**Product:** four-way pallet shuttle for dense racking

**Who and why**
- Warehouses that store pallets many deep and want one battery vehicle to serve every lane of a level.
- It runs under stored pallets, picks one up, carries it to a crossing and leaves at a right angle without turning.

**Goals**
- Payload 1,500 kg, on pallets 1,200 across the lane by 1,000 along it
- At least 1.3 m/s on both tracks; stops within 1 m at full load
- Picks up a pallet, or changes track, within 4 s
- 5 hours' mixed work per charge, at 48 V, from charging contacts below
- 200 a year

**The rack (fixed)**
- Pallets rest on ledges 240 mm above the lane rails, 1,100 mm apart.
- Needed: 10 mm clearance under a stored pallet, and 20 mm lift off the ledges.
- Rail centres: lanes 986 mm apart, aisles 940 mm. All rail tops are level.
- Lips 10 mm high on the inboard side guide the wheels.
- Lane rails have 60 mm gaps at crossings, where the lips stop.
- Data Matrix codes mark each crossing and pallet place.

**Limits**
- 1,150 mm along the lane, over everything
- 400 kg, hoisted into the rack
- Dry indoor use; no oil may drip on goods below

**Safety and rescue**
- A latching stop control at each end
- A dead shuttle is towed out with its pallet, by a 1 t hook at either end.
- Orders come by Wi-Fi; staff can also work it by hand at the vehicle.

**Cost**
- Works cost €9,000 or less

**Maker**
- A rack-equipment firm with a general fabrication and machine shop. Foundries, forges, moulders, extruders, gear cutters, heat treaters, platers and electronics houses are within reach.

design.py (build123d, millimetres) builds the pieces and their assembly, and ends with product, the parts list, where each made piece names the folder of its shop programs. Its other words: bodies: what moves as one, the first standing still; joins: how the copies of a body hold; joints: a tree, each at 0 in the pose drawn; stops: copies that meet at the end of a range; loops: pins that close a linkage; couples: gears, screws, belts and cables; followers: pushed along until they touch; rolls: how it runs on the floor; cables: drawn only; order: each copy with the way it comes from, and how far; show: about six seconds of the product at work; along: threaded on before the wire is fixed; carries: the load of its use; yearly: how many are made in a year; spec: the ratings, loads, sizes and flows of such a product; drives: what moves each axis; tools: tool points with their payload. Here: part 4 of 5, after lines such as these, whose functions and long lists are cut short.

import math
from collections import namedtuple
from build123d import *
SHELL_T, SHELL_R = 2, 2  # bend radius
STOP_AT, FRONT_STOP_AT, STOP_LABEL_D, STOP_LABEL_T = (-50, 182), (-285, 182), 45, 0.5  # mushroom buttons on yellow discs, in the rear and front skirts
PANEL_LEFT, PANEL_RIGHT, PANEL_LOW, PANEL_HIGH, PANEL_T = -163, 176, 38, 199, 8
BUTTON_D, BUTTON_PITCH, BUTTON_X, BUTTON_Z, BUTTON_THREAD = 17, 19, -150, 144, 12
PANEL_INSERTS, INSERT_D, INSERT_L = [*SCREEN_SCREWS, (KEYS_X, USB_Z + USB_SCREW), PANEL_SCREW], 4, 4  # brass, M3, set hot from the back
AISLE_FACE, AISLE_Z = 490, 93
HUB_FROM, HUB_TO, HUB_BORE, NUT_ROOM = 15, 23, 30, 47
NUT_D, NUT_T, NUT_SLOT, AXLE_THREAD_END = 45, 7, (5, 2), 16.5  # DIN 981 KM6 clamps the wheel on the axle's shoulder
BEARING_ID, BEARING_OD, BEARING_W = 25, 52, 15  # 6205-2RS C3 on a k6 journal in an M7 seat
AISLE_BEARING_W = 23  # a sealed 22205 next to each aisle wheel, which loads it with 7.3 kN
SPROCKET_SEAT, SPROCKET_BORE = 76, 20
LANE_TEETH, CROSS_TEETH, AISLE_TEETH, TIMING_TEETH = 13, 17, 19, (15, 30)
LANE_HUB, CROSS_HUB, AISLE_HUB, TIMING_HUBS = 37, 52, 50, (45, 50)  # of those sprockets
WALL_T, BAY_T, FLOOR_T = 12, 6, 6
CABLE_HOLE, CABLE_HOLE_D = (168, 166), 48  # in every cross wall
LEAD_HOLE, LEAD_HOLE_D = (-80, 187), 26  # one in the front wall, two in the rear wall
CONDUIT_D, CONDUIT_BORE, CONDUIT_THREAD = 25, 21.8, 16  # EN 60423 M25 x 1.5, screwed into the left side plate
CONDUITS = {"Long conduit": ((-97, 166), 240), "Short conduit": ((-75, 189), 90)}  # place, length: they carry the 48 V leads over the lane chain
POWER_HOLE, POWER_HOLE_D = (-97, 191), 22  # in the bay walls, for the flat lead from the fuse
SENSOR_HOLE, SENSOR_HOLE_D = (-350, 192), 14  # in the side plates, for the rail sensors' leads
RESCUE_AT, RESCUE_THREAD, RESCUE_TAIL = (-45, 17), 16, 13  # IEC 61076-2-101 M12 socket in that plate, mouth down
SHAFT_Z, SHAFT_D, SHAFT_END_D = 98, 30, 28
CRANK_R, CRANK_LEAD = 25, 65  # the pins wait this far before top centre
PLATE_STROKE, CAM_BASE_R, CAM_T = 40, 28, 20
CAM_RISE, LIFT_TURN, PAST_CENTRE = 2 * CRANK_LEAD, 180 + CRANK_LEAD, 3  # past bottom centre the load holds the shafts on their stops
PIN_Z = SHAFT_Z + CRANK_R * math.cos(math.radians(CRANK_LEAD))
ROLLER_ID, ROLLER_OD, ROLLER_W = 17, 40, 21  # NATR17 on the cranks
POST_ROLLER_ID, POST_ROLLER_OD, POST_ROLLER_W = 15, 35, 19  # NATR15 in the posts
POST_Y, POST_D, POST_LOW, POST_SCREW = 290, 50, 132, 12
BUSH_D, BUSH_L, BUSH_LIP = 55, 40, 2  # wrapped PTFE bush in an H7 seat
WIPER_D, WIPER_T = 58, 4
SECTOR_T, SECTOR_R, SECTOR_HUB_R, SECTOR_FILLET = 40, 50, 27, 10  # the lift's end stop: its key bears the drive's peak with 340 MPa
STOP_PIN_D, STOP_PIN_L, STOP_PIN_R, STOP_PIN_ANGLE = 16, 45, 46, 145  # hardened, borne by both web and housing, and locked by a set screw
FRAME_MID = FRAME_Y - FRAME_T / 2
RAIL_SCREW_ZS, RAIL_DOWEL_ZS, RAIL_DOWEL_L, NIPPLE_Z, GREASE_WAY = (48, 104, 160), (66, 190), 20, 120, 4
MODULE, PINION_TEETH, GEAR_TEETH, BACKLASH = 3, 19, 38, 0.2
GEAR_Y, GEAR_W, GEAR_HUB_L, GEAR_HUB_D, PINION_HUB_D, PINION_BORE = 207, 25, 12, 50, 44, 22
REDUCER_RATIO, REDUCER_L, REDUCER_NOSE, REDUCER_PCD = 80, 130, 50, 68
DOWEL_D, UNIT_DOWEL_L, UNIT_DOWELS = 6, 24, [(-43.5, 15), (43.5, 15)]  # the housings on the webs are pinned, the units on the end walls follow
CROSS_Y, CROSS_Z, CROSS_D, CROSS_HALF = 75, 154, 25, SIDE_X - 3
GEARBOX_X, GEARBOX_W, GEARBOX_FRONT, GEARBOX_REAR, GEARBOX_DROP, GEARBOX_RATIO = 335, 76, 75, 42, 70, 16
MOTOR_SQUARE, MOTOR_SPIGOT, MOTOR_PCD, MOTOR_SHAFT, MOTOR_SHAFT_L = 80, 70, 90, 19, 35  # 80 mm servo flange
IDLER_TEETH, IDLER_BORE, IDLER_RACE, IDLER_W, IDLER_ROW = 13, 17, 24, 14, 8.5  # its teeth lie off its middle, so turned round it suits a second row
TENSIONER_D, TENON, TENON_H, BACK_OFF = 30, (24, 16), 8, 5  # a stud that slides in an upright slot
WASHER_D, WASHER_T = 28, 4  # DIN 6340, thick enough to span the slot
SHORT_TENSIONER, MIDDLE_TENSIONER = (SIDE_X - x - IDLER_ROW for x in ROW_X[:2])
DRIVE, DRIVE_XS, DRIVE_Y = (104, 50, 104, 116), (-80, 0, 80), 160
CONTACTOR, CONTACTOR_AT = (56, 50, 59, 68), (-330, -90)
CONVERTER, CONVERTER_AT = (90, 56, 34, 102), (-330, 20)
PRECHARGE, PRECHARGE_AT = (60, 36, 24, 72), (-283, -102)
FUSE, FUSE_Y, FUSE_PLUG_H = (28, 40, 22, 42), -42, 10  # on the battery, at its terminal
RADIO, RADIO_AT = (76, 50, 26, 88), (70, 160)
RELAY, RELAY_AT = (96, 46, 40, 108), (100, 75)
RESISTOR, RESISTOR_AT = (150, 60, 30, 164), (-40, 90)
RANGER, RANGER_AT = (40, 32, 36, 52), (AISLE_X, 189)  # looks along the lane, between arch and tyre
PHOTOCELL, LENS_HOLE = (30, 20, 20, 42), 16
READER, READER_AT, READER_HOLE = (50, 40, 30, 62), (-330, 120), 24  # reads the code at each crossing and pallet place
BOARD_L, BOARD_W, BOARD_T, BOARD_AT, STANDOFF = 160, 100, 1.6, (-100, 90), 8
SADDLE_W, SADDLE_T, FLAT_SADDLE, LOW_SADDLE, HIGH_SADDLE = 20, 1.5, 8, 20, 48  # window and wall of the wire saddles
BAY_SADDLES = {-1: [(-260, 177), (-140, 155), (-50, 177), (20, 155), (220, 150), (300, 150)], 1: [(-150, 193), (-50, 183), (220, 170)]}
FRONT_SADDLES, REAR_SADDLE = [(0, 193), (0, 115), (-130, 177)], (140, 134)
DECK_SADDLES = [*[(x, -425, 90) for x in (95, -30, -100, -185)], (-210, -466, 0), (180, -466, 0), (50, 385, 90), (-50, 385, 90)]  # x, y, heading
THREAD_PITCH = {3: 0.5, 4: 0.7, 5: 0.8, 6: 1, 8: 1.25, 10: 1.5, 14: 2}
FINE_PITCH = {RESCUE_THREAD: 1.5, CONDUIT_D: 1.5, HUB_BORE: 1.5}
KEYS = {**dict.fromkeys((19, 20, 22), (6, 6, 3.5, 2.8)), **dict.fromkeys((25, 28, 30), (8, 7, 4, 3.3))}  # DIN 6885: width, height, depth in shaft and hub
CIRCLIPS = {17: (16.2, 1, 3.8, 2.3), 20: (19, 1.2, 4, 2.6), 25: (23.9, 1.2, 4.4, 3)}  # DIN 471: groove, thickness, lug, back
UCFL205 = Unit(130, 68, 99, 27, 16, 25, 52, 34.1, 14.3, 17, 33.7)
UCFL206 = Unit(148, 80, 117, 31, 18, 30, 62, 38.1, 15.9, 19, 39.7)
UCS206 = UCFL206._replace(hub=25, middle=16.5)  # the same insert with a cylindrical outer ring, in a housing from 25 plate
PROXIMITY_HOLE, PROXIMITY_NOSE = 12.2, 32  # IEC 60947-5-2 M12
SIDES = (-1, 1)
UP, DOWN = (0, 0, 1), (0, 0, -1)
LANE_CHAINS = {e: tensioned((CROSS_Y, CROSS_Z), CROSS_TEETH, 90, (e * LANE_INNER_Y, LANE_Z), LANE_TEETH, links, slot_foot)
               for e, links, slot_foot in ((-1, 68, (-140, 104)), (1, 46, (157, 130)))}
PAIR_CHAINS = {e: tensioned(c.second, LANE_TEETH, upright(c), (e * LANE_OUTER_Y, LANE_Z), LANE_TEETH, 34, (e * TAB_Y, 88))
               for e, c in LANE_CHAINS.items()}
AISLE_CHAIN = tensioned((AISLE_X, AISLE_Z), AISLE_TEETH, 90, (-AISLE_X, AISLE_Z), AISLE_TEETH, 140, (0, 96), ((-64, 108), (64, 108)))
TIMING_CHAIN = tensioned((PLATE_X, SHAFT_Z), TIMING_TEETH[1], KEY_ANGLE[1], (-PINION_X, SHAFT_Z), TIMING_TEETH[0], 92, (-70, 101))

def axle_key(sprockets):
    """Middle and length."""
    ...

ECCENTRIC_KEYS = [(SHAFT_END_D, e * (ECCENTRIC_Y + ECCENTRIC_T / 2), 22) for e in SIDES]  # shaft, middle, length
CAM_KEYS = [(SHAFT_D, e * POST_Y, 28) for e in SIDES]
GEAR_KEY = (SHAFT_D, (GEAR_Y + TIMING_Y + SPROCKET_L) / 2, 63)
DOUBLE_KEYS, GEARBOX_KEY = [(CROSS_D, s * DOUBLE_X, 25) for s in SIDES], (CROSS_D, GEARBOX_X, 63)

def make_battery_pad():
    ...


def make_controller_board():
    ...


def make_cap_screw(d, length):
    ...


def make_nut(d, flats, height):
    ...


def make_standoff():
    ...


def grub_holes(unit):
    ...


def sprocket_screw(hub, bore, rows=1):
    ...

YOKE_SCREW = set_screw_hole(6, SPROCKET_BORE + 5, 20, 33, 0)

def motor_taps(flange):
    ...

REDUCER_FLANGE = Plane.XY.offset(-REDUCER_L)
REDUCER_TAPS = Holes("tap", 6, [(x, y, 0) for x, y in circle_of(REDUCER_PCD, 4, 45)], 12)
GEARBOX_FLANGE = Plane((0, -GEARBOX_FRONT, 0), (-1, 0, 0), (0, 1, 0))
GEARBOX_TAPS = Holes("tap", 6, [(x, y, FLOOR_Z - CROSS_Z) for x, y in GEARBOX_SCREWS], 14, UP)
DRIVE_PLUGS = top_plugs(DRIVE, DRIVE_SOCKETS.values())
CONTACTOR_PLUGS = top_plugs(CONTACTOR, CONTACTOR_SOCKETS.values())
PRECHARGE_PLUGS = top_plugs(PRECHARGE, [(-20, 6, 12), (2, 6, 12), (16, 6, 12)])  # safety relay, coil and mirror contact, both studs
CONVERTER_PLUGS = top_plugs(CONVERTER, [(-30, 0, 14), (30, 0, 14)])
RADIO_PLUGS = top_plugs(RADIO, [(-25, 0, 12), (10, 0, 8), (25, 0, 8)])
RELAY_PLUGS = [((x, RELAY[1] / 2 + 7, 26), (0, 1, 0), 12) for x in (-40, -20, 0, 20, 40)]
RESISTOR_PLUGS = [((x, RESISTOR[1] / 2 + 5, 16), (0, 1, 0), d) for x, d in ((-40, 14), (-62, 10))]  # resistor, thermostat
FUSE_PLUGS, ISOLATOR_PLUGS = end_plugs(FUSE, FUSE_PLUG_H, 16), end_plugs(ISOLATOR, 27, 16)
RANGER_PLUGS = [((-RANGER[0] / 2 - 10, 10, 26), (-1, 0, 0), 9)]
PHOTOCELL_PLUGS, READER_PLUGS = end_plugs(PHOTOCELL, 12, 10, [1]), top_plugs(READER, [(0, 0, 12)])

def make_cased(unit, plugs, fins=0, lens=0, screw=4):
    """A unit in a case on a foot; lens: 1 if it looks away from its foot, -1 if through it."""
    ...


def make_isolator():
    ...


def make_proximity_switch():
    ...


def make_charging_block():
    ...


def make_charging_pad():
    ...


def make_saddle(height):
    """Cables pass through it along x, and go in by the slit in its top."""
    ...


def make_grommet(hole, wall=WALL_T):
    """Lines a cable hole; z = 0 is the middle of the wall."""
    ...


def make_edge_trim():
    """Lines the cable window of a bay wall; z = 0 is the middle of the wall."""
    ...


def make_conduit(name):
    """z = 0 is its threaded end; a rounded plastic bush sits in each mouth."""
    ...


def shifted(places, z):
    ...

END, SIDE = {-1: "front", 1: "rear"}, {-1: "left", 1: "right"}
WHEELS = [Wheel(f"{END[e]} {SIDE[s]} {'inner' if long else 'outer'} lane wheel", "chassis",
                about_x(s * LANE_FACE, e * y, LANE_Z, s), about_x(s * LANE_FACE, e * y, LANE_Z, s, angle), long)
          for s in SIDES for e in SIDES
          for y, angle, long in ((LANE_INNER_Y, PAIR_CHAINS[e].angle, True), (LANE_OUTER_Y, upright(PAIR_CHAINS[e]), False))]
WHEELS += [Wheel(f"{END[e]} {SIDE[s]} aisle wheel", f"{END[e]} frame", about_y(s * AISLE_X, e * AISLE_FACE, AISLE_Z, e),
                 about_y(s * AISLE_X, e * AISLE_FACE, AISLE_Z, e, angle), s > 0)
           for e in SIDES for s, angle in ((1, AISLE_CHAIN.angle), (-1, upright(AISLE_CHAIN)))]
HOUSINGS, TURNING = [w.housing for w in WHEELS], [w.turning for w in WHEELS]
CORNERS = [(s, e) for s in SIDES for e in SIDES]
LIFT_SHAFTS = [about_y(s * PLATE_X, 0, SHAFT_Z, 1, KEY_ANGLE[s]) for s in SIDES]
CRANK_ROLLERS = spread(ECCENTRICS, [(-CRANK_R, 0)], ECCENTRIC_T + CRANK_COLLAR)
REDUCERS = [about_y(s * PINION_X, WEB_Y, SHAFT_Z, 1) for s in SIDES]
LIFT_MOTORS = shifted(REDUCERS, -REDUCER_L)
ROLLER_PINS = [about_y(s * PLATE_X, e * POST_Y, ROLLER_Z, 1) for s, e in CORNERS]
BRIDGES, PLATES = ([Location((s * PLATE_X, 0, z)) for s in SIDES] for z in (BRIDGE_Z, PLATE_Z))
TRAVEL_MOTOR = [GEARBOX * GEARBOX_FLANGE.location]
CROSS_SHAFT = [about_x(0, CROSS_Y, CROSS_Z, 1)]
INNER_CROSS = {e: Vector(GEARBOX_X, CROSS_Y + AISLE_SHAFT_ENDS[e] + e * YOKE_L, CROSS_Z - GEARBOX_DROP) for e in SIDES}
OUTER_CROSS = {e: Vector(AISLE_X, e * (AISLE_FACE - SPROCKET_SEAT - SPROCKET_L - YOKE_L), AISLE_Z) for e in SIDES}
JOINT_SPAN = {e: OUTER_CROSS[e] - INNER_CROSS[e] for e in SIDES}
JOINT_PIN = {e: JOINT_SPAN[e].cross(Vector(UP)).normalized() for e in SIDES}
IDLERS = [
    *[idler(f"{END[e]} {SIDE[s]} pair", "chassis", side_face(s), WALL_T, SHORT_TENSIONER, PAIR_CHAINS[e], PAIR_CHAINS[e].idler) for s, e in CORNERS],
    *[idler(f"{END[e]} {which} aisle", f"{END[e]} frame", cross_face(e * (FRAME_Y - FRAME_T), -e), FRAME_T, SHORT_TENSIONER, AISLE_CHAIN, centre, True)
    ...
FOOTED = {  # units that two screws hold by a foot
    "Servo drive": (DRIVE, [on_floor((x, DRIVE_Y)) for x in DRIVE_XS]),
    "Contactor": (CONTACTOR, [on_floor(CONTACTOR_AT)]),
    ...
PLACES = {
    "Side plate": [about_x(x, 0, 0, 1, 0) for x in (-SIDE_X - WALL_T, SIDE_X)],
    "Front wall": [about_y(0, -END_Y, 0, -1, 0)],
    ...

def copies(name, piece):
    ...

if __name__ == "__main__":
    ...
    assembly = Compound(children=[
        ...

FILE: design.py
        *copies("Battery pad", make_battery_pad()),  # Battery pad
        *copies("Strap screw", make_cap_screw(5, 8)),  # Strap screw
        *copies("Pallet sensor", make_cased(PHOTOCELL, PHOTOCELL_PLUGS, lens=1, screw=3)),  # Pallet sensor
        *copies("Sensor screw", make_cap_screw(3, 6)),  # Sensor screw
        *copies("Servo drive", make_cased(DRIVE, DRIVE_PLUGS, fins=9)),  # Servo drive
        *copies("Contactor", make_cased(CONTACTOR, CONTACTOR_PLUGS)),  # Contactor
        *copies("Precharge unit", make_cased(PRECHARGE, PRECHARGE_PLUGS)),  # Precharge unit
        *copies("Converter", make_cased(CONVERTER, CONVERTER_PLUGS, fins=7)),  # Converter
        *copies("Rail sensor", make_cased(PHOTOCELL, PHOTOCELL_PLUGS, lens=-1)),  # Rail sensor
        *copies("Code reader", make_cased(READER, READER_PLUGS, lens=-1)),  # Code reader
        *copies("Fuse holder", make_cased(FUSE, FUSE_PLUGS, screw=3)),  # Fuse holder
        *copies("Isolator", make_isolator()),  # Isolator
        *copies("Radio", make_cased(RADIO, RADIO_PLUGS)),  # Radio
        *copies("Safety relay", make_cased(RELAY, RELAY_PLUGS)),  # Safety relay
        *copies("Braking resistor", make_cased(RESISTOR, RESISTOR_PLUGS, fins=11)),  # Braking resistor
        *copies("Range finder", make_cased(RANGER, RANGER_PLUGS, lens=1)),  # Range finder
        *copies("Aisle range finder", make_cased(RANGER, RANGER_PLUGS, lens=-1)),  # Aisle range finder
        *copies("Charging block", make_charging_block()),  # Charging block
        *copies("Charging pad", make_charging_pad()),  # Charging pad
        *copies("Foot screw", make_cap_screw(4, 8)),  # Foot screw
        *copies("Proximity switch", make_proximity_switch()),  # Proximity switch
        *copies("Proximity nut", make_nut(12, 14, 2)),  # Proximity nut
        *copies("Controller board", make_controller_board()),  # Controller board
        *copies("Standoff", make_standoff()),  # Standoff
        *copies("Grommet", make_grommet(CABLE_HOLE_D)),  # Grommet
        *copies("Small grommet", make_grommet(SENSOR_HOLE_D)),  # Small grommet
        *copies("Lead grommet", make_grommet(LEAD_HOLE_D)),  # Lead grommet
        *copies("Power grommet", make_grommet(POWER_HOLE_D, BAY_T)),  # Power grommet
        *copies("Edge trim", make_edge_trim()),  # Edge trim
        *copies("Long conduit", make_conduit("Long conduit")),  # Long conduit
        *copies("Short conduit", make_conduit("Short conduit")),  # Short conduit
        *copies("High saddle", make_saddle(HIGH_SADDLE)),  # High saddle
        *copies("Low saddle", make_saddle(LOW_SADDLE)),  # Low saddle
        *copies("Flat saddle", make_saddle(FLAT_SADDLE)),  # Flat saddle
    ])


# ======== The product ========
def named(name, *numbers):
    """The copies with these numbers, or all of them."""
    return [f"{name}-{n}" for n in numbers or range(1, len(PLACES[name]) + 1)]


def one(name, number=1):
    return f"{name}-{number}"


def every(*names):
    return [copy for name in names for copy in named(name)]


def share(k, parts, *names):
    """Of each piece, the copies that belong to the k-th (from 0) of so many like sets."""
    return [copy for name in names for each in [len(PLACES[name]) // parts] for copy in named(name)[k * each:(k + 1) * each]]


def xyz(vector):
    return [round(value, 4) for value in Vector(vector)]


def way_of(place):
    return xyz(place.z_axis.direction)


def made(name, material, finish):
    return {name: {"folder": name.lower().replace(" ", "_"), "material": material, "finish": finish}}


def standard(size, finish, *names):
    return {name: {"bought": size, "finish": finish} for name in names}


def bought(name, what, material, finish, grams, *threads):
    return {name: {"bought": what, "material": material, "finish": finish, "grams": grams, **({"threads": sum(threads, [])} if threads else {})}}


def thread(male, d, pitch, start, end):
    return [{"male": male, "d": d, "pitch": pitch, "from": [0, 0, start], "to": [0, 0, end]}]


def tapped(holes):
    return [{"male": False, "d": holes.d, "pitch": THREAD_PITCH[holes.d], "from": xyz(point),
             "to": xyz(Vector(point) + Vector(holes.way) * holes.depth)} for point in holes.points]


def key_piece(name, shaft, length, form="A"):
    width, height = KEYS[shaft][:2]
    return bought(name, f"parallel key DIN6885 {form} {width} x {height} x {length}, steel C45",
                  "steel C45", "bright steel", round(width * height * length / 137))


def circlip_piece(name, shaft, grams):
    groove, thick = CIRCLIPS[shaft][:2]
    ring = bought(name, f"shaft circlip DIN 471 {shaft} x {thick}, groove {groove} x {thick + 0.1:.1f}",
                  "spring steel", "blackened spring steel", grams)
    return {name: {**ring[name], "flexible": True}}


def chain_piece(name, chain):
    return bought(name, f"roller chain 08B-1, simplex, {chain.links} pitches", "steel", "grey steel", round(8.9 * chain.links))


def sprocket_piece(name, teeth, bore, grams, *threads, kind="sprocket"):
    return bought(name, f"{kind} 08B-1, {teeth} teeth, bore {bore}, keyway {KEYS[bore][0]}", "steel C45", "steel", grams, *threads)


def conduit_piece(name):
    length = CONDUITS[name][1]
    return bought(name, f"steel conduit {CONDUIT_D}, {length} long, one end threaded M{CONDUIT_D}x1.5, with end bushes", "galvanised steel", BRIGHT,
                  round(0.92 * length), thread(True, CONDUIT_D, FINE_PITCH[CONDUIT_D], 0, -CONDUIT_THREAD))


def button_piece(name, finish):
    return bought(name, f"dome push button M12, {BUTTON_D} mm head, momentary, 1 NO, 24 V 0.4 A, solder pins",
                  "PA6", finish, 5, thread(True, BUTTON_THREAD, 0.75, 0, -PANEL_T - 6))


S355, DC01, C45, ALLOY, CASE_STEEL, BRONZE = "structural steel S355", "steel DC01", "steel C45", "alloy steel 42CrMo4", "case-hardening steel 16MnCr5", "phosphor bronze"
WEAR_STEEL, GALVANISED, ACETAL = "wear steel 450 HB", "galvanised steel DX51D", "acetal (POM)"
RED, DARK_RED, WHITE, BLACK, BRIGHT = "#b8302a paint", "#5c1512 paint", "#d3d7cf paint", "blackened steel", "zinc steel"
TRAVEL_MOTOR_NAME = "servo motor 80 mm, 48 V 1500 W, 4.8 N m, 3000 rpm, with 5 N m brake and absolute encoder"
LIFT_MOTOR_NAME = "servo motor 80 mm, 48 V 750 W, 2.4 N m, 3000 rpm, with 4 N m brake and absolute encoder"
GEARBOX_NAME = f"shuttle gearbox with two outputs at right angles, {GEARBOX_RATIO}:1, hollow shaft {CROSS_D}, 250 N m"
REDUCER_NAME = f"planetary gearbox 80 mm, {REDUCER_RATIO}:1, shaft {PINION_BORE} in taper roller bearings for 5 kN, 160 N m, 320 N m peak"
JOINTED_SHAFT = f"telescopic universal joint shaft, bores {SPROCKET_BORE} with keyway, 120 N m"
CROSS_UNIT, LIFT_UNIT = (f"two-bolt flange bearing UCFL{size}, bore {unit.bore}, sealed" for size, unit in ((205, UCFL205), (206, UCFL206)))
INSERT = f"insert ball bearing UCS206 with cylindrical outer ring, {UCS206.bore} x {UCS206.seat} x {UCS206.inner}, C3, sealed"
TRACK_ROLLER = f"needle track roller NATR17, {ROLLER_ID} x {ROLLER_OD} x {ROLLER_W}, sealed"
POST_ROLLER = f"needle track roller NATR15, {POST_ROLLER_ID} x {POST_ROLLER_OD} x {POST_ROLLER_W}, sealed"
AISLE_BEARING = f"sealed spherical roller bearing 22205-2RS, {BEARING_ID} x {BEARING_OD} x {AISLE_BEARING_W}, 49 kN"
IDLER = f"idler sprocket 08B-1, {IDLER_TEETH} teeth, with sealed ball bearing, bore {IDLER_BORE}"
STOP_BUTTON = "emergency stop switch for a 16 mm hole, 30 mm mushroom, turn to release, 2 NC"
KEY_SWITCH_NAME = "key switch for a 16 mm hole, 2 positions, maintained, 1 NO, 60 V 1 A, key comes out in both"
TOUCH_SCREEN = "touch screen 10 inch, 24 V 6 W, RS485, for rear mounting"
CHARGING_CONTACT = "charging contact block, 2 poles, 60 V 30 A"

PIECES = {
    **made("Side plate", S355, DARK_RED),
    **made("Front wall", S355, DARK_RED),
    **made("Rear wall", S355, DARK_RED),
    **made("Web", S355, DARK_RED),
    **made("Bay wall", S355, DARK_RED),
    **made("Floor", S355, DARK_RED),
    **made("Tow eye", S355, BRIGHT),
    **made("Guard", GALVANISED, BRIGHT),
    **made("Shell", S355, RED),
    **made("Big liner", DC01, RED),
    **made("Side liner", DC01, RED),
    **made("Hatch", DC01, RED),
    **made("Side cover", DC01, "#a9b3a5 paint"),
    **made("Window", "acrylic", "#8c1d18 plastic"),
    **made("Window frame", DC01, RED),
    **made("Panel", ACETAL, "#30352f plastic"),
    **made("Wheel housing", C45, BLACK),
    **made("Aisle housing", C45, BLACK),
    **made("Long axle", ALLOY, "#cf8c1e paint"),
    **made("Short axle", ALLOY, "#cf8c1e paint"),
    **made("Lane wheel", C45, WHITE),
    **made("Lane tyre", "TPU", "#2b2d28 plastic"),
    **made("Lane disc", S355, WHITE),
    **made("Aisle wheel", C45, WHITE),
    **made("Aisle tyre", "TPU", "#2b2d28 plastic"),
    **made("Aisle disc", S355, WHITE),
    **made("Long tensioner", C45, BLACK),
    **made("Middle tensioner", C45, BLACK),
    **made("Short tensioner", C45, BLACK),
    **made("Cross shaft", C45, "steel"),
    **made("Frame", WEAR_STEEL, DARK_RED),
    **made("Slide rail", BRONZE, "bronze"),
    **made("Rail shim", GALVANISED, BRIGHT),
    **made("Lift pinion", CASE_STEEL, "steel"),
    **made("Lift gear", CASE_STEEL, "steel"),
    **made("Large timing sprocket", C45, BLACK),
    **made("Aisle sprocket", C45, BLACK),
    **made("Lift shaft", ALLOY, "steel"),
    **made("Pinned housing", S355, BLACK),
    **made("Cam", CASE_STEEL, "steel"),
    **made("Eccentric", ALLOY, BLACK),
    **made("Stop sector", ALLOY, BLACK),
    **made("Post", C45, "chrome"),
    **made("Roller pin", ALLOY, "steel"),
    **made("Post sleeve", C45, BLACK),
    **made("Bridge", S355, DARK_RED),
    **made("Lifting plate", S355, "#4d524d paint"),
    **made("Plate rib", S355, "#4d524d paint"),
    **made("Mat", "rubber NBR", "#8f9a92 plastic"),
    **made("Battery stop", DC01, BRIGHT),
    **made("Strap", DC01, BRIGHT),
    **made("Battery pad", "rubber NBR", "#8f9a92 plastic"),
    **made("Controller board", "FR4", "green plastic"),
    **made("Keypad board", "FR4", "green plastic"),

    **standard("ISO10642 M3x8", RED, "Cover screw"),
    **standard("ISO10642 M4x12", WHITE, "Lane disc screw"),
    **standard("ISO10642 M5x16", BRIGHT, "Sleeve screw"),
    **standard("ISO10642 M6x16", BRIGHT, "Floor screw"),
    **standard("ISO10642 M6x30", BRIGHT, "Tow eye screw"),
    **standard("ISO7380 M8x20", BRIGHT, "Plate screw"),
    **standard("ISO7380 M4x10", BRIGHT, "Deck screw"),
    **standard("ISO4762 M3x6", BRIGHT, "Short screw", "Sensor screw"),
    **standard("ISO4762 M3x8", BRIGHT, "Panel screw"),
    **standard("ISO4762 M4x8", BRIGHT, "Foot screw"),
    **standard("ISO4762 M4x10", BLACK, "Aisle disc screw"),
    **standard("ISO4762 M5x8", BRIGHT, "Strap screw"),
    **standard("ISO7380 M5x12", BRIGHT, "Guard screw"),
    **standard("ISO7380 M5x16", BRIGHT, "Tab screw"),
    **standard("CLINCH M5", BRIGHT, "Tab nut"),
    **standard("STANDOFF M5x12", BRIGHT, "Guard spacer"),
    **standard("ISO4762 M6x20", BLACK, "Housing screw", "Motor screw", "Rail screw", "Reducer screw", "Bridge screw"),
    **standard("ISO4017 M10x20", BRIGHT, "Tensioner screw"),
    **standard("ISO4017 M14x25", BRIGHT, "Unit bolt"),
    **standard("ISO4026 M6x5", BLACK, "Grub screw", "Pin set screw", "Stop set screw"),
    **standard("ISO4026 M6x6", BLACK, "Hub set screw"),
    **standard("ISO4026 M6x10", BLACK, "Cam set screw", "Gear set screw", "Sprocket set screw", "Sector set screw"),
    **standard(f"ISO2338 {DOWEL_D}x{RAIL_DOWEL_L}", "steel", "Rail dowel"),
    **standard(f"ISO2338 {DOWEL_D}x{UNIT_DOWEL_L}", "steel", "Unit dowel"),
    **standard("CLINCH M3", BRIGHT, "Clinch nut"),
    **standard(f"INSERT M3x{INSERT_L}", "brass", "Panel insert"),
    **standard("ISO4035 M6", BRIGHT, "Aerial nut"),
    **standard("BEARING 6205", "bright steel", "Bearing outer ring", "Bearing inner ring"),
    **bought("Aisle bearing outer ring", AISLE_BEARING, "bearing steel 100Cr6", "bright steel", 170),
    **bought("Aisle bearing inner ring", AISLE_BEARING, "bearing steel 100Cr6", "bright steel", 80),
    **bought("Stop pin", f"hardened dowel pin {STOP_PIN_D} m6 x {STOP_PIN_L}, steel, ISO 8734", "bearing steel 100Cr6", "bright steel", 70),
    **bought("Wheel nut", f"slotted lock nut DIN 981 KM6, M{HUB_BORE}x1.5, {NUT_D} x {NUT_T}, with adhesive thread lock DIN 267-27", "steel", "steel", 44,
             thread(False, HUB_BORE, FINE_PITCH[HUB_BORE], 0, NUT_T)),
    **bought("Tensioner washer", f"hardened clamping washer DIN 6340 for M10, {WASHER_D} x {WASHER_T}", "steel C45", BLACK, 16.6),
    **bought("Grease nipple", "straight cone grease nipple M6", "steel", BRIGHT, 3.1, thread(True, 6, 1, -5.5, 0)),
    **bought("Button nut", "thin panel nut M12x0.75, hexagon 14, 2 thick, brass", "brass", "nickel", 1.1, thread(False, 12, 0.75, 0, 2)),
    **bought("Proximity nut", "thin panel nut M12x1, hexagon 14, 2 thick, brass", "brass", "nickel", 1.1, thread(False, 12, 1, 0, 2)),
    **bought("Standoff", "brass board spacer M3 x 8 with stud", "brass", "brass", 1.8,
             thread(True, 3, 0.5, -0.75, -6), thread(False, 3, 0.5, STANDOFF, 2)),
    **key_piece("Long axle key", SPROCKET_BORE, axle_key(2)[1]),
    **key_piece("Short axle key", SPROCKET_BORE, axle_key(1)[1]),
    **key_piece("Long key", SHAFT_D, GEAR_KEY[2]),
    **key_piece("Sprocket key", CROSS_D, DOUBLE_KEYS[0][2]),
    **key_piece("Cam key", SHAFT_D, CAM_KEYS[0][2]),
    **key_piece("Sector key", SHAFT_D, SECTOR_T, "B"),
    **key_piece("Eccentric key", SHAFT_END_D, ECCENTRIC_KEYS[0][2]),
    **circlip_piece("Bearing circlip", BEARING_ID, 1.9),
    **circlip_piece("Crank circlip", ROLLER_ID, 0.8),
    **circlip_piece("Idler circlip", IDLER_BORE, 0.8),
    **circlip_piece("Long axle circlip", SPROCKET_BORE, 1.3),
    **circlip_piece("Short axle circlip", SPROCKET_BORE, 1.3),
    **sprocket_piece("Lane sprocket", LANE_TEETH, SPROCKET_BORE, 210),
    **sprocket_piece("Double sprocket", CROSS_TEETH, CROSS_D, 490,
                     tapped(sprocket_screw(CROSS_HUB, CROSS_D, 2)), kind="double sprocket for two chains"),
    **sprocket_piece("Small timing sprocket", TIMING_TEETH[0], PINION_BORE, 320, tapped(sprocket_screw(TIMING_HUBS[0], PINION_BORE))),
    **bought("Idler sprocket", IDLER, "steel C45", "steel", 105),
    **bought("Idler inner ring", IDLER, "bearing steel 100Cr6", "bright steel", 25),
    **chain_piece("Front pair chain", PAIR_CHAINS[-1]),
    **chain_piece("Rear pair chain", PAIR_CHAINS[1]),
    **chain_piece("Front lane chain", LANE_CHAINS[-1]),
    **chain_piece("Rear lane chain", LANE_CHAINS[1]),
    **chain_piece("Aisle chain", AISLE_CHAIN),
    **chain_piece("Timing chain", TIMING_CHAIN),
    **bought("Cross bearing housing", CROSS_UNIT, "cast iron", "green paint", 535),
    **bought("Cross bearing inner ring", CROSS_UNIT, "bearing steel 100Cr6", "bright steel", 86, *map(tapped, grub_holes(UCFL205))),
    **bought("Lift bearing housing", LIFT_UNIT, "cast iron", "green paint", 790),
    **bought("Lift bearing inner ring", LIFT_UNIT, "bearing steel 100Cr6", "bright steel", 140, *map(tapped, grub_holes(UCFL206))),
    **bought("Insert outer ring", INSERT, "bearing steel 100Cr6", "bright steel", 180),
    **bought("Insert inner ring", INSERT, "bearing steel 100Cr6", "bright steel", 140, *map(tapped, grub_holes(UCS206))),
    **bought("Roller inner ring", TRACK_ROLLER, "bearing steel 100Cr6", "bright steel", 45),
    **bought("Roller outer ring", TRACK_ROLLER, "bearing steel 100Cr6", "bright steel", 100),
    **bought("Post roller inner ring", POST_ROLLER, "bearing steel 100Cr6", "bright steel", 35),
    **bought("Post roller outer ring", POST_ROLLER, "bearing steel 100Cr6", "bright steel", 65),
    **bought("Post bush", f"wrapped composite bush {POST_D} x {BUSH_D} x {BUSH_L}", "mild steel strip with sintered bronze and PTFE lining",
             "tin-plated steel", 124),
    **bought("Wiper", f"rod wiper {POST_D} x {WIPER_D} x {WIPER_T}, steel case", "rubber NBR", "black plastic", 8),
    **bought("Grommet", f"open grommet for a {CABLE_HOLE_D} hole in a {WALL_T} wall", "rubber EPDM", "black rubber", 7),

    **bought("Small grommet", f"open grommet for a {SENSOR_HOLE_D} hole in a {WALL_T} wall", "rubber EPDM", "black rubber", 2),
    **bought("Lead grommet", f"open grommet for a {LEAD_HOLE_D} hole in a {WALL_T} wall", "rubber EPDM", "black rubber", 3.5),
    **bought("Power grommet", f"open grommet for a {POWER_HOLE_D} hole in a {BAY_T} wall", "rubber EPDM", "black rubber", 1.9),
    **bought("Edge trim", f"grommet strip for a {BAY_T} wall, 280 long", "rubber EPDM", "black rubber", 8),
    **conduit_piece("Long conduit"),
    **conduit_piece("Short conduit"),
    **bought("Flat saddle", f"self-adhesive wire saddle, window {SADDLE_W} x {FLAT_SADDLE}", "PA6", "white plastic", 1.1),
    **bought("High saddle", f"self-adhesive wire saddle, window {SADDLE_W} x {HIGH_SADDLE}", "PA6", "white plastic", 1.8),
    **bought("Low saddle", f"self-adhesive wire saddle, window {SADDLE_W} x {LOW_SADDLE}", "PA6", "white plastic", 1.3),
    **bought("Joint hub", JOINTED_SHAFT, "steel", BLACK, 255, tapped(YOKE_SCREW)),
    **bought("Joint cross", JOINTED_SHAFT, "steel", "steel", 40),
    **bought("Front joint tube", JOINTED_SHAFT, "steel", BLACK, 520),
    **bought("Rear joint tube", JOINTED_SHAFT, "steel", BLACK, 175),
    **bought("Joint rod", JOINTED_SHAFT, "steel", "steel", 270),
    **bought("Travel motor case", TRAVEL_MOTOR_NAME, "aluminium", "black paint", 3400),
    **bought("Travel motor rotor", TRAVEL_MOTOR_NAME, "steel", "steel", 1300),
    **bought("Lift motor case", LIFT_MOTOR_NAME, "aluminium", "black paint", 2600),
    **bought("Lift motor rotor", LIFT_MOTOR_NAME, "steel", "steel", 950),
    **bought("Gearbox case", GEARBOX_NAME, "cast iron", "#5b7a9c paint", 7500, tapped(GEARBOX_TAPS), tapped(motor_taps(GEARBOX_FLANGE))),
    **bought("Gearbox input", GEARBOX_NAME, "steel", "steel", 125),
    **bought("Gearbox lane output", GEARBOX_NAME, "steel", "steel", 890),
    **bought("Gearbox aisle output", GEARBOX_NAME, "steel", "steel", 1250),
    **bought("Reducer case", REDUCER_NAME, "steel", "#5b7a9c paint", 2900, tapped(REDUCER_TAPS), tapped(motor_taps(REDUCER_FLANGE))),
    **bought("Reducer input", REDUCER_NAME, "steel", "steel", 125),
    **bought("Reducer output", REDUCER_NAME, "steel", "steel", 1050),

    **bought("Battery", "LiFePO4 battery pack 48 V 45 Ah, 100 A, with protection, thermistor, RS485 and remote on/off input", "steel case", "#22262b paint", 22000),
    **bought("Servo drive", "servo drive 48 V, 40 A, 120 A peak, CANopen, with quick stop, safe torque off, 80 A chopper output, "
             "and a brake output that an outside 24 V can release", "aluminium", "#3a3f46 paint", 750),
    **bought("Contactor", "DC contactor 48 V 100 A with mirror contact, coil 24 V 4 W with diode", "PA6", "black plastic", 350),
    **bought("Precharge unit", "precharge controller 48 V with 5 ohm 50 W resistor, relay and fuse, control 24 V 1 W", "aluminium", "aluminium", 110),
    **bought("Converter", "DC-DC converter 48 V to 24 V, 100 W, fused", "aluminium", "aluminium", 300),
    **bought("Fuse holder", "fuse holder with fuse 58 V 80 A", "PA6", "black plastic", 60),
    **bought("Isolator", "battery isolator switch 48 V 150 A", "PA6", "red plastic", 170),
    **bought("Radio", "Wi-Fi client 24 V 3 W, RS485, two aerial sockets", "aluminium", "#3a3f46 paint", 150),
    **bought("Safety relay", "safety relay 24 V 2 W, two channels, 2 NO at once and 2 NO delayed by 1.2 s, with feedback loop", "PA6", "yellow plastic", 200),
    **bought("Braking resistor", "braking resistor 0.8 ohm 200 W, 4 kW for 1 s, aluminium case, with thermostat", "aluminium", "aluminium", 550),
    **bought("Range finder", "laser range finder 24 V 1 W, 8 m, PNP, beam adjustable by 10 degrees", "ABS", "blue plastic", 55),
    **bought("Aisle range finder", "laser range finder 24 V 1 W, 8 m, PNP, looks through its foot", "ABS", "blue plastic", 55),
    **bought("Code reader", "Data Matrix position reader 24 V 3 W, RS485, 0.2 mm at 60 mm", "ABS", "blue plastic", 90),
    **bought("Rail sensor", "diffuse photocell 24 V 0.5 W, 100 mm, PNP", "ABS", "blue plastic", 20),
    **bought("Pallet sensor", "diffuse photocell 24 V 0.5 W, 300 mm, PNP", "ABS", "blue plastic", 20),
    **bought("Proximity switch", "inductive proximity switch M12, 24 V 0.3 W, 4 mm, PNP", "brass", "nickel", 25, thread(True, 12, 1, -PROXIMITY_NOSE, 10)),
    **bought("Charging block", CHARGING_CONTACT, "PA6", "black plastic", 35),
    **bought("Charging pad", CHARGING_CONTACT, "copper", "copper", 82),
    **bought("Screen glass", TOUCH_SCREEN, "glass", "#eceee8 plastic", 450),
    **bought("Screen case", TOUCH_SCREEN, "ABS", "black plastic", 550),
    **button_piece("Green button", "#35a845 plastic"),
    **button_piece("Amber button", "#e0a414 plastic"),
    **bought("USB ports", "panel hub with four USB-A sockets, 5 V 1 W", "ABS", "black plastic", 22),
    **bought("Aerial", "Wi-Fi rod aerial 2.4 and 5 GHz, elbow, M6 stud", "ABS", "black plastic", 14, thread(True, 6, 1, 0, -PANEL_T - SHELL_T - 8)),
    **bought("Stop button body", STOP_BUTTON, "PA6", "black plastic", 5, thread(True, 16, 1, -9.5, -0.5)),
    **bought("Stop button head", STOP_BUTTON, "PA6", "red plastic", 6),
    **bought("Stop button nut", STOP_BUTTON, "PA6", "grey plastic", 1.5, thread(False, 16, 1, 0, 4)),
    **bought("Stop button contacts", STOP_BUTTON, "PA6", "grey plastic", 5),
    **bought("Stop label", f"yellow disc {STOP_LABEL_D} mm for a 16 mm stop switch", "PC", "yellow plastic", 0.8),
    **bought("Key switch body", KEY_SWITCH_NAME, "PA6", "black plastic", 12, thread(True, 16, 1, -12, -SHELL_T)),
    **bought("Key switch key", KEY_SWITCH_NAME, "brass", "nickel", 6),
    **bought("Key switch nut", KEY_SWITCH_NAME, "PA6", "grey plastic", 1.5, thread(False, 16, 1, 0, 4)),
    **bought("Rescue socket", "M12 panel socket with lead, 4 poles, 24 V 4 A, M16x1.5 thread", "brass", "nickel", 20,
             thread(True, RESCUE_THREAD, FINE_PITCH[RESCUE_THREAD], 0, -10)),
}


# ---- The copies of each wheel, numbered from 0 as in WHEELS ----
def axle_of(k):
    return one("Long axle" if WHEELS[k].long else "Short axle", k // 2 + 1)


def key_of(k):
    return axle_of(k).replace("axle", "axle key")


def of_wheel(k, *names):
    kind, place, count = ("Lane", k, 8) if k < 8 else ("Aisle", k - 8, 4)
    return share(place, count, *[f"{kind} {name}" for name in names])


def sprockets_of(k):
    return named("Aisle sprocket", k - 7) if k >= 8 else named("Lane sprocket", k + 1, *[9 + k // 2] * WHEELS[k].long)


def housing_of(k):
    return every("Wheel housing", "Aisle housing")[k]


def rings_of(k, ring):
    """The inner or outer rings of its two bearings, that next to the wheel first."""
    near = one(f"Bearing {ring} ring", k + 1) if k < 8 else one(f"Aisle bearing {ring} ring", k - 7)
    return [near, one(f"Bearing {ring} ring", k + 9)]


def end_clip_of(k):
    return [] if k >= 8 and WHEELS[k].long else [axle_of(k).replace("axle", "axle circlip")]


def hub(number):
    return [one("Joint hub", number), one("Hub set screw", number)]


def idlers_on(body):
    return [n for n, i in enumerate(IDLERS) if i.on == body]


DRIVEN_AISLE = {-1: 8, 1: 10}
STUDS = every("Short tensioner", "Middle tensioner", "Long tensioner")
BODIES = {"chassis": []}
for k, wheel in enumerate(WHEELS):
    BODIES[wheel.name] = [axle_of(k), key_of(k), *sprockets_of(k), *end_clip_of(k), *of_wheel(k, "wheel", "tyre", "disc", "disc screw"),
                          *rings_of(k, "inner"), *share(k, 12, "Wheel nut", "Bearing circlip")]
for i, e in enumerate(SIDES):
    BODIES[f"{END[e]} frame"] = [*share(i, 2, "Frame", "Aisle chain", "Aisle housing"), *share(4 + i, 6, "Housing screw"),
                                 *rings_of(DRIVEN_AISLE[e], "outer"), *rings_of(DRIVEN_AISLE[e] + 1, "outer")]
    for n in idlers_on(f"{END[e]} frame"):
        BODIES[f"{END[e]} frame"] += [STUDS[n], *share(n, len(IDLERS), "Tensioner washer", "Tensioner screw", "Idler inner ring", "Idler circlip")]
    BODIES[WHEELS[DRIVEN_AISLE[e]].name] += hub(2 * i + 2)
    BODIES |= {f"{END[e]} inner cross": named("Joint cross", 2 * i + 1), f"{END[e]} joint tube": named(f"{END[e].title()} joint tube"),
               f"{END[e]} joint rod": named("Joint rod", i + 1), f"{END[e]} outer cross": named("Joint cross", 2 * i + 2)}
for i, s in enumerate(SIDES):
    BODIES[f"{SIDE[s]} lift shaft"] = [*share(i, 2, "Lift shaft", "Lift gear", "Lift bearing inner ring", "Insert inner ring", "Cam", "Cam key", "Cam set screw",
                                              "Eccentric", "Eccentric key", "Crank circlip", "Roller inner ring", "Stop sector", "Sector key", "Sector set screw"),
                                       *named("Grub screw")[8 * i:8 * i + 8], one("Long key", i + 2), one("Gear set screw", i + 1)]
    BODIES[f"{SIDE[s]} pinion"] = [*share(i, 2, "Reducer output", "Lift pinion"), one("Gear set screw", i + 3)]
    BODIES[f"{SIDE[s]} lift rotor"] = share(i, 2, "Lift motor rotor", "Reducer input")
    BODIES[f"{SIDE[s]} plate"] = share(i, 2, "Lifting plate", "Plate rib", "Mat", "Plate screw", "Post", "Roller pin", "Pin set screw", "Post roller inner ring")
BODIES["left pinion"] += [one("Small timing sprocket"), one("Sprocket set screw", 3)]
BODIES["right lift shaft"] += [one("Large timing sprocket"), one("Sprocket set screw", 4)]
BODIES["cross shaft"] = [*every("Cross shaft", "Sprocket key", "Double sprocket", "Cross bearing inner ring", "Gearbox lane output"), one("Long key"),
                         *named("Sprocket set screw", 1, 2), *named("Grub screw")[16:]]
BODIES["aisle shaft"] = [one("Gearbox aisle output"), *hub(1), *hub(3)]
BODIES["travel rotor"] = every("Travel motor rotor", "Gearbox input")
ROLLER_NAMES = [f"{END[e]} {SIDE[s]} {kind} roller" for kind in ("crank", "post") for s, e in CORNERS]
BODIES |= {name: [copy] for name, copy in zip(ROLLER_NAMES, every("Roller outer ring", "Post roller outer ring"))}
BODIES |= {i.name: [copy] for i, copy in zip(IDLERS, named("Idler sprocket"))}


def paired(first, second, how):
    return [[a, b, how] for a, b in zip(first, second)]


JOINS = [
    *[[wall, other, "weld"] for wall in every("Front wall", "Rear wall") for other in every("Side plate", "Bay wall")],
    *[[web, other, "weld"] for i in (0, 1) for web in share(i, 2, "Web") for other in share(i, 2, "Side plate", "Bay wall")],
    *[[liner, one("Shell"), "weld"] for liner in every("Big liner", "Side liner")],
    *[[rib, plate, "weld"] for i, plate in enumerate(named("Lifting plate")) for rib in share(i, 2, "Plate rib")],
    *[[nut, one("Shell"), "press"] for nut in named("Clinch nut")],
    *[[insert, one("Panel"), "press"] for insert in named("Panel insert")],
    *[[nut, one("Guard", i + 1), "press"] for i in (0, 1) for nut in share(i, 2, "Tab nut")],
    *[[spacer, one("Floor"), "press"] for spacer in named("Guard spacer")],
    *paired(every("Window", "Window frame"), 2 * every("Hatch", "Shell"), "glue"), *paired(named("Mat"), named("Lifting plate"), "glue"),
    *[[pad, one("Strap", i + 1), "glue"] for i in (0, 1) for pad in share(i, 2, "Battery pad")],
    *paired(named("High saddle"),
            [one("Bay wall", i + 1) for i, s in enumerate(SIDES) for _ in BAY_SADDLES[s]]
            + named("Front wall") * len(FRONT_SADDLES), "glue"),
    *[[saddle, plate, "glue"] for i, plate in enumerate(named("Side plate")) for saddle in share(i, 2, "Flat saddle")],
    *paired(named("Low saddle"), named("Rear wall") + named("Shell") * len(DECK_SADDLES), "glue"),
    *[[button, one("Keypad board"), "solder"] for button in every("Green button", "Amber button")],
    *[[ring, housing_of(k), "press"] for k in range(12) for ring in rings_of(k, "outer")],
    *[[ring, axle_of(k), "press"] for k in range(12) for ring in rings_of(k, "inner")],
    *paired(every("Lane tyre", "Aisle tyre"), every("Lane wheel", "Aisle wheel"), "overmould"),
    *[[crank, shaft, "press"] for i, shaft in enumerate(named("Lift shaft")) for crank in share(i, 2, "Eccentric")],  # heated to 200 C
    *[[dowel, plate, "press"] for i, plate in enumerate(named("Side plate")) for dowel in share(i, 2, "Rail dowel")],
    *paired(named("Unit dowel"), named("Web", 1, 2, 2, 3, 4, 4), "press"),
    *paired(named("Insert outer ring"), named("Pinned housing"), "press"),
    *paired(named("Stop pin"), named("Web", 1, 3), "press"),
    *paired(every("Post bush", "Wiper"), 2 * named("Post sleeve"), "press"),
]


def joint(name, on, at, axis, span=None, kind="hinge", moves=None):
    return {"name": name, "type": kind, "on": on, "moves": moves or name, "at": xyz(at), "axis": xyz(axis), **({"range": list(span)} if span else {})}


LANE_AXIS, AISLE_AXIS = (-1, 0, 0), (0, 1, 0)  # turning about these drives toward +y and +x
FRAME_TRAVEL = (PIN_Z - SHAFT_Z - CRANK_R, PIN_Z - SHAFT_Z + CRANK_R)
JOINTS = [
    joint("travel", "chassis", CROSS_SHAFT[0].position, LANE_AXIS, moves="cross shaft"),
    joint("travel rotor", "chassis", TRAVEL_MOTOR[0].position, (0, 1, 0)),
    joint("aisle shaft", "chassis", INNER_CROSS[1], AISLE_AXIS),
    *[j for i, s in enumerate(SIDES) for j in (
        joint(f"{SIDE[s]} lift", "chassis", LIFT_SHAFTS[i].position, (0, s, 0), (0, LIFT_TURN + PAST_CENTRE), moves=f"{SIDE[s]} lift shaft"),
        joint(f"{SIDE[s]} pinion", "chassis", REDUCERS[i].position, (0, s, 0)),
        joint(f"{SIDE[s]} lift rotor", "chassis", LIFT_MOTORS[i].position, (0, s, 0)),
        joint(f"{SIDE[s]} plate", "chassis", PLATES[i].position, UP, (0, PLATE_STROKE), "slide"))],
    *[j for e in SIDES for j in (
        joint(f"{END[e]} frame", "chassis", (0, e * FRAME_MID, AISLE_Z), DOWN, FRAME_TRAVEL, "slide"),
        joint(f"{END[e]} inner cross", "aisle shaft", INNER_CROSS[e], UP,
              [round(e * JOINT_SPAN[e].get_angle(Vector(0, e, 0))) + s * 22 for s in SIDES]),
        joint(f"{END[e]} joint tube", f"{END[e]} inner cross", INNER_CROSS[e], JOINT_PIN[e], (-30, 30)),
        joint(f"{END[e]} joint rod", f"{END[e]} joint tube", INNER_CROSS[e], JOINT_SPAN[e].normalized(), (-2, 5), "slide"),
        joint(f"{END[e]} outer cross", f"{END[e]} joint rod", OUTER_CROSS[e], JOINT_PIN[e], (-30, 30)))],
    *[joint(w.name, w.on, w.turning.position, LANE_AXIS if k < 8 else AISLE_AXIS) for k, w in enumerate(WHEELS)],
    *[joint(name, f"{SIDE[s]} {on}", place.position, (0, 1, 0))
      for name, place, (on, s) in zip(ROLLER_NAMES, shifted(CRANK_ROLLERS, ROLLER_W / 2) + ROLLER_PINS,
                                      [(on, s) for on in ("lift shaft", "plate") for s, _ in CORNERS])],
    *[joint(i.name, i.on, (i.turning * Pos(0, 0, IDLER_ROW)).position, LANE_AXIS if way_of(i.foot)[0] else AISLE_AXIS) for i in IDLERS],
]
LOOPS = [
    *[{"between": [f"{END[e]} frame", f"{END[e]} {SIDE[s]} crank roller"], "type": "slot", "along": [1, 0, 0],
       "at": xyz(roller.position), "axis": [0, 1, 0]}
      for (s, e), roller in zip(CORNERS, shifted(CRANK_ROLLERS, ROLLER_W / 2))],
    *[{"between": [f"{END[e]} outer cross", WHEELS[DRIVEN_AISLE[e]].name], "at": xyz(OUTER_CROSS[e] + Vector(0, 0, s * 13)), "axis": list(UP)}
      for e in SIDES for s in SIDES],
]


def chained(follows, drive, ratio, driven, driver, chain):
    return {"follows": follows, "drive": drive, "ratio": ratio, "between": [driven, driver], "belt": chain}


def geared(follows, drive, ratio, driven, driver, unit=False):
    return {"follows": follows, "drive": drive, "ratio": ratio, "between": [driven, driver], **({"unit": True} if unit else {})}


SPUR_RATIO = GEAR_TEETH / PINION_TEETH
IDLER_DRIVES = [  # for each idler the joint, sprocket, teeth and chain that turn it
    *[(WHEELS[k].name, sprockets_of(k)[0], LANE_TEETH, one(f"{END[e].title()} pair chain", k // 4 + 1)) for k, (_, e) in zip(range(0, 8, 2), CORNERS)],
    *[(WHEELS[k].name, *sprockets_of(k), AISLE_TEETH, chain) for k, chain in zip(DRIVEN_AISLE.values(), named("Aisle chain")) for _ in range(3)],
    *[("travel", one("Double sprocket", side), CROSS_TEETH, one(f"{END[e].title()} lane chain", side)) for e in SIDES for side in (1, 2)],
    ("right lift", one("Large timing sprocket"), TIMING_TEETH[1], one("Timing chain")),
]
COUPLES = [
    geared("travel rotor", "travel", GEARBOX_RATIO, one("Gearbox input"), one("Gearbox lane output"), True),
    geared("aisle shaft", "travel", 1, one("Gearbox aisle output"), one("Gearbox lane output"), True),
    *[couple for k, (s, e) in zip(range(0, 8, 2), CORNERS) for side in [k // 4 + 1] for couple in (
        chained(WHEELS[k].name, "travel", CROSS_TEETH / LANE_TEETH, sprockets_of(k)[1],
                one("Double sprocket", side), one(f"{END[e].title()} lane chain", side)),
        chained(WHEELS[k + 1].name, WHEELS[k].name, 1, sprockets_of(k + 1)[0], sprockets_of(k)[0], one(f"{END[e].title()} pair chain", side)))],
    *[chained(WHEELS[k + 1].name, WHEELS[k].name, 1, *sprockets_of(k + 1), *sprockets_of(k), chain)
      for k, chain in zip(DRIVEN_AISLE.values(), named("Aisle chain"))],
    geared("left pinion", "left lift", -SPUR_RATIO, one("Lift pinion"), one("Lift gear")),
    chained("right lift", "left pinion", -TIMING_TEETH[0] / TIMING_TEETH[1],
            one("Large timing sprocket"), one("Small timing sprocket"), one("Timing chain")),
    geared("right pinion", "right lift", -SPUR_RATIO, one("Lift pinion", 2), one("Lift gear", 2)),
    *[geared(f"{SIDE[s]} lift rotor", f"{SIDE[s]} pinion", REDUCER_RATIO, *share(i, 2, "Reducer input", "Reducer output"), True)
      for i, s in enumerate(SIDES)],
    *[chained(i.name, drive, i.sense * teeth / IDLER_TEETH, sprocket, driver, chain) | ({"crossed": True} if i.sense < 0 else {})
      for i, sprocket, (drive, driver, teeth, chain) in zip(IDLERS, named("Idler sprocket"), IDLER_DRIVES)],
]


# ---- Order of assembly: every screw, set screw and conduit goes in with medium threadlocker ----
def put(copies, way, travel):
    return {"put": [copies] if isinstance(copies, str) else copies, "from": xyz(way), "travel": travel}


def place_of(copy):
    name, number = copy.rsplit("-", 1)
    return PLACES[name][int(number) - 1]


def along_own_axis(copies, travel, sign=1):
    """Screws, nuts and units go in along their own z; those that point the same way go in together."""
    ways = {}
    for copy in copies:
        ways.setdefault(tuple(value + 0.0 for value in way_of(place_of(copy))), []).append(copy)
    return [put(same, Vector(way) * sign, travel) for way, same in ways.items()]


def keys_in(copies):
    return along_own_axis(copies, 12)


def group(name, steps):
    return {"group": name, "steps": steps}


def cartridge(k):
    """A tube backs the first bearing's inner ring while the axle goes in; the second is pressed on by both its rings."""
    out = Vector(way_of(HOUSINGS[k]))
    outer, inner = zip(rings_of(k, "outer"), rings_of(k, "inner"))
    steps = [{"put": [housing_of(k)]}, put(list(outer), out, 30), put(axle_of(k), out, 140),
             put(list(inner), -out, 90), put(share(k, 12, "Bearing circlip"), -out, 80), *keys_in([key_of(k)])]
    if k < 8:
        steps += [put(copy, -out, 70) for copy in sprockets_of(k) + end_clip_of(k)]
    return [group(f"cartridge {k + 1}", steps), put(f"@cartridge {k + 1}", out, 120), *along_own_axis(share(k, 12, "Housing screw"), 40)]


def wheel_on(k):
    """The seat is wetted with medium retaining compound; the nut is tightened to 100 N m, and its adhesive locks it."""
    out = way_of(HOUSINGS[k])
    return [group(f"wheel {k + 1}", [{"put": of_wheel(k, "wheel")}, {"put": of_wheel(k, "tyre"), "in_place": "poured"}]),  # injected over the core
            put(f"@wheel {k + 1}", out, 60),
            *[put(copies, out, 30) for copies in (share(k, 12, "Wheel nut"), of_wheel(k, "disc"), of_wheel(k, "disc screw"))]]


def gear_motor(i):
    side = SIDE[SIDES[i]]
    return [group(f"{side} gear motor", [{"put": share(i, 2, "Reducer case", "Reducer input", "Reducer output")},
                                         put(share(i, 2, "Lift motor case", "Lift motor rotor"), (0, -1, 0), 50),
                                         *along_own_axis(share(i + 1, 3, "Motor screw"), 30)]),
            {"put": [f"@{side} gear motor"], "path": [[0, -90, 0], [0, 0, 200]]}, *along_own_axis(share(i, 2, "Reducer screw"), 30),
            {"put": named("Lift pinion", i + 1), "path": [[0, 70, 0], [0, 0, 200]]}, *along_own_axis(named("Gear set screw", i + 3), 20)]


def led_in(copy, travel, then):
    """Along its own axis, after a move from above or below."""
    return {"put": [copy], "path": [xyz(Vector(way_of(place_of(copy))) * travel), xyz(Vector(then) * 200)]}


def tensioner(n):
    """It goes in slack, and is pushed down and clamped once its chain is on."""
    inward, parts = Vector(way_of(IDLERS[n].foot)), lambda *names: share(n, len(IDLERS), *names)
    steps = [{"put": [STUDS[n]]}, put(parts("Idler sprocket", "Idler inner ring"), inward, 30), put(parts("Idler circlip"), inward, 10)]
    then = Vector(DOWN if IDLERS[n].length == SHORT_TENSIONER else UP)
    return [group(IDLERS[n].name, steps), {"put": [f"@{IDLERS[n].name}"], "path": [xyz(inward * (TENON_H + 1)), xyz(then * 200)]},
            put(parts("Tensioner washer"), -inward, 10), put(parts("Tensioner screw"), -inward, 25)]


def lift_shaft(i):
    """The two pinned housings set the shaft's place; the two units are tightened where it runs free."""
    s, front, rear, numbers = SIDES[i], (0, -1, 0), (0, 1, 0), (2 * i, 2 * i + 1)
    housings = [group(f"housing {n + 1}", [{"put": named("Pinned housing", n + 1)}, put(share(n, 4, "Insert outer ring", "Insert inner ring"), front, 45)])
                for n in numbers]
    units = [f"@housing {n + 1}" for n in numbers] + [share(n, 4, "Lift bearing housing", "Lift bearing inner ring") for n in numbers]
    cams, cranks, bolts, dowels = share(i, 2, "Cam"), share(i, 2, "Eccentric"), named("Unit bolt")[8 * i:8 * i + 8], share(i, 2, "Unit dowel")
    screws = [one("Gear set screw", i + 1), *share(i, 2, "Cam set screw", "Sector set screw"), *named("Sprocket set screw", 4) * i,
              *named("Grub screw")[8 * i:8 * i + 8]]
    steps = [{"put": named("Lift shaft", i + 1)}, *keys_in(share(i, 2, "Sector key")), put(one("Stop sector", i + 1), front, 250),
             put(units[0], front, 240), put(units[1], rear, 280),
             *keys_in([one("Long key", i + 2), *share(i, 2, "Cam key")]), put(one("Lift gear", i + 1), rear, 220),
             *[put(one("Large timing sprocket"), rear, 180)] * i, put(cams[0], front, 140), put(cams[1], rear, 140),
             put(units[2], front, 90), put(units[3], rear, 90), *along_own_axis(screws, 20),
             *keys_in(share(i, 2, "Eccentric key")), put(cranks[0], front, 50), put(cranks[1], rear, 50)]
    between_webs = lambda copies: [led_in(copy, 25.5, UP if place_of(copy).position.Z > SHAFT_Z else DOWN) for copy in copies]
    return [*housings, group(f"{SIDE[s]} lift shaft", steps), {"put": [f"@{SIDE[s]} lift shaft"], "path": [[8 * s, 0, 0], [0, 0, -220]]},
            *along_own_axis(named("Stop pin", i + 1), 48), *along_own_axis(named("Stop set screw", i + 1), 15),
            *between_webs(dowels + bolts[:4]), *along_own_axis(bolts[4:], 28)]


def travel_drive():
    steps = [{"put": every("Gearbox case", "Gearbox input", "Gearbox lane output", "Gearbox aisle output")},
             put("@keyed cross shaft", (1, 0, 0), 850), *keys_in(named("Sprocket key"))]
    for i, s in enumerate(SIDES):
        steps += [put(one("Double sprocket", i + 1), (s, 0, 0), 90),
                  put(share(i, 2, "Cross bearing housing", "Cross bearing inner ring"), (s, 0, 0), 50)]
    steps += along_own_axis(named("Sprocket set screw", 1, 2) + named("Grub screw")[16:], 20)
    shafts = [{"put": [*share(i, 2, "Joint hub", "Joint cross", "Joint rod"), one(f"{END[e].title()} joint tube")],
               "path": [[0, 26 * e, 0], [0, 0, -150]]} for i, e in enumerate(SIDES)]
    return [group("keyed cross shaft", [{"put": named("Cross shaft")}, *keys_in(named("Long key", 1))]),
            group("travel drive", steps), put("@travel drive", UP, 220), *shafts, put(named("Hub set screw", 1, 3), DOWN, 60)]


def travel_motor():
    """It goes on, and comes off again, with the gearbox in its place."""
    aside = lambda screw: math.copysign(16, place_of(screw).position.X - GEARBOX_X)
    return [{"put": every("Travel motor case", "Travel motor rotor"), "path": [[0, -MOTOR_SHAFT_L - 1.5, 0], [0, 0, 200]]},
            *[{"put": [screw], "path": [[0, -24, 0], [aside(screw), 0, 0], [0, 0, 200]]} for screw in share(0, 3, "Motor screw")]]


def with_feet(name):
    """The screws in the feet of these units."""
    owners = [owner for owner, (_, places) in FOOTED.items() for _ in 2 * places]
    return [screw for screw, owner in zip(named("Foot screw"), owners) if owner == name]


def footed(*names, reach=15):
    return along_own_axis(every(*names), 30) + along_own_axis([screw for name in names for screw in with_feet(name)], reach)


def floor():
    """The gearbox is screwed down first; the cross shaft's units are tightened where its hollow shaft has put them."""
    steps = [{"put": named("Floor")}, put(named("Guard spacer"), UP, 20),
             *footed("Servo drive", "Contactor", "Precharge unit", "Converter", "Code reader", "Rail sensor"),
             put(every("Charging block", "Charging pad"), DOWN, 30), put(with_feet("Charging block"), DOWN, 15),
             put(one("Battery stop"), UP, 20), put(named("Strap screw", 7, 8), UP, 30)]
    return [group("floor", steps), put("@floor", DOWN, 150), put(named("Floor screw"), DOWN, 30), *along_own_axis(named("Unit bolt")[16:], 28)]


def tow_eye(i):
    name = f"{END[SIDES[i]]} tow eye"
    return [group(name, [{"put": named("Tow eye", i + 1)}, put(one("Rescue socket", i + 1), UP, 20)]),
            put(f"@{name}", DOWN, 40), put(share(i, 2, "Tow eye screw"), DOWN, 40)]


def frame(i):
    e, out = SIDES[i], (0, SIDES[i], 0)
    wheels, idlers = (DRIVEN_AISLE[e], DRIVEN_AISLE[e] + 1), idlers_on(f"{END[e]} frame")
    steps = [{"put": named("Frame", i + 1)}, *[step for k in wheels for step in cartridge(k)[1:]],
             *[put(copy, (0, -e, 0), 50) for k in wheels for copy in sprockets_of(k) + end_clip_of(k)],
             *[step for n in idlers for step in tensioner(n)[1:]], {"put": named("Aisle chain", i + 1), "in_place": "wound"}]
    return [*[cartridge(k)[0] for k in wheels], *[tensioner(n)[0] for n in idlers], group(f"{END[e]} frame", steps),
            put(f"@{END[e]} frame", out, 160), put(one("Hub set screw", 2 * i + 2), UP, 120)]


def guard(i):
    name = f"{END[SIDES[i]]} guard"
    return [group(name, [{"put": named("Guard", i + 1)}, *along_own_axis(share(i, 2, "Tab nut"), 10)]),
            put(f"@{name}", DOWN, 160), *along_own_axis(share(i, 2, "Guard screw", "Tab screw"), 20)]


def bridge(i):
    side, numbers = SIDE[SIDES[i]], (2 * i + 1, 2 * i + 2)
    sleeves = [group(f"sleeve {n}", [{"put": named("Post sleeve", n)}, put(one("Post bush", n), UP, 50), put(one("Wiper", n), UP, 10)]) for n in numbers]
    steps = [{"put": named("Bridge", i + 1)}, *[put(f"@sleeve {n}", UP, 60) for n in numbers], put(share(i, 2, "Sleeve screw"), UP, 30),
             put(one("Proximity switch", i + 3), UP, 60), put(one("Proximity nut", i + 5), UP, 10), put(one("Proximity nut", i + 7), DOWN, 40)]
    return [*sleeves, group(f"{side} bridge", steps), put(f"@{side} bridge", UP, 60), put(share(i, 2, "Bridge screw"), UP, 30)]


def ribbed_plate(i):
    name = f"{SIDE[SIDES[i]]} ribbed plate"
    return [group(name, [{"put": named("Lifting plate", i + 1)}, put(share(i, 2, "Plate rib"), DOWN, 10)]), put(f"@{name}", UP, 50)]


def post(n):
    return [group(f"post {n}", [{"put": named("Post", n)}, put(share(n - 1, 4, "Post roller inner ring", "Post roller outer ring"), DOWN, 60),
                                put(one("Roller pin", n), (0, 1, 0), 60), put(one("Pin set screw", n), DOWN, 20)]),
            put(f"@post {n}", UP, 100)]


def straps():
    padded = [group(f"strap {i + 1}", [{"put": named("Strap", i + 1)}, put(share(i, 2, "Battery pad"), DOWN, 10)]) for i in (0, 1)]
    return [*padded, put("@strap 1", UP, 50), put("@strap 2", UP, 50), put(one("Strap", 3), UP, 50), *along_own_axis(named("Strap screw")[:6], 15),
            put(every("Pallet sensor", "Fuse holder"), UP, 30), put(named("Sensor screw"), UP, 20)]


def clothed_shell():
    behind = (0, 1, 0)
    panel = [{"put": named("Panel")}, put(named("Panel insert"), behind, 10),
             put(every("Green button", "Amber button"), (0, -1, 0), 40), put(named("Button nut"), behind, 30),
             put(one("USB ports"), behind, 30), put(one("Panel screw", 5), behind, 20)]
    shell = [{"put": named("Shell")}, put(every("Big liner", "Side liner"), DOWN, 200), *along_own_axis(named("Clinch nut"), 10),
             put(one("Window", 2), DOWN, 10), put(one("Window frame", 2), UP, 10),
             put("@panel", (0, -1, 0), 40), put(every("Screen glass", "Screen case"), behind, 30),
             put([*named("Panel screw", 1, 2, 3, 4), one("Short screw")], behind, 20), put(one("Keypad board"), behind, 20),
             put(named("Aerial"), (0, -1, 0), 30), put(named("Aerial nut"), behind, 20),
             *along_own_axis(named("Stop label"), 10), *along_own_axis(every("Stop button body", "Stop button head"), 30),
             *[led_in(nut, 40, DOWN) for nut in named("Stop button nut")], *along_own_axis(named("Stop button contacts"), 30, -1),
             put(every("Key switch body", "Key switch key"), behind, 40), put(one("Key switch nut"), (0, -1, 0), 40), put(named("Low saddle")[1:], DOWN, 10)]
    return [group("panel", panel), group("shell", shell), put("@shell", UP, 220), put(named("Deck screw"), UP, 20)]
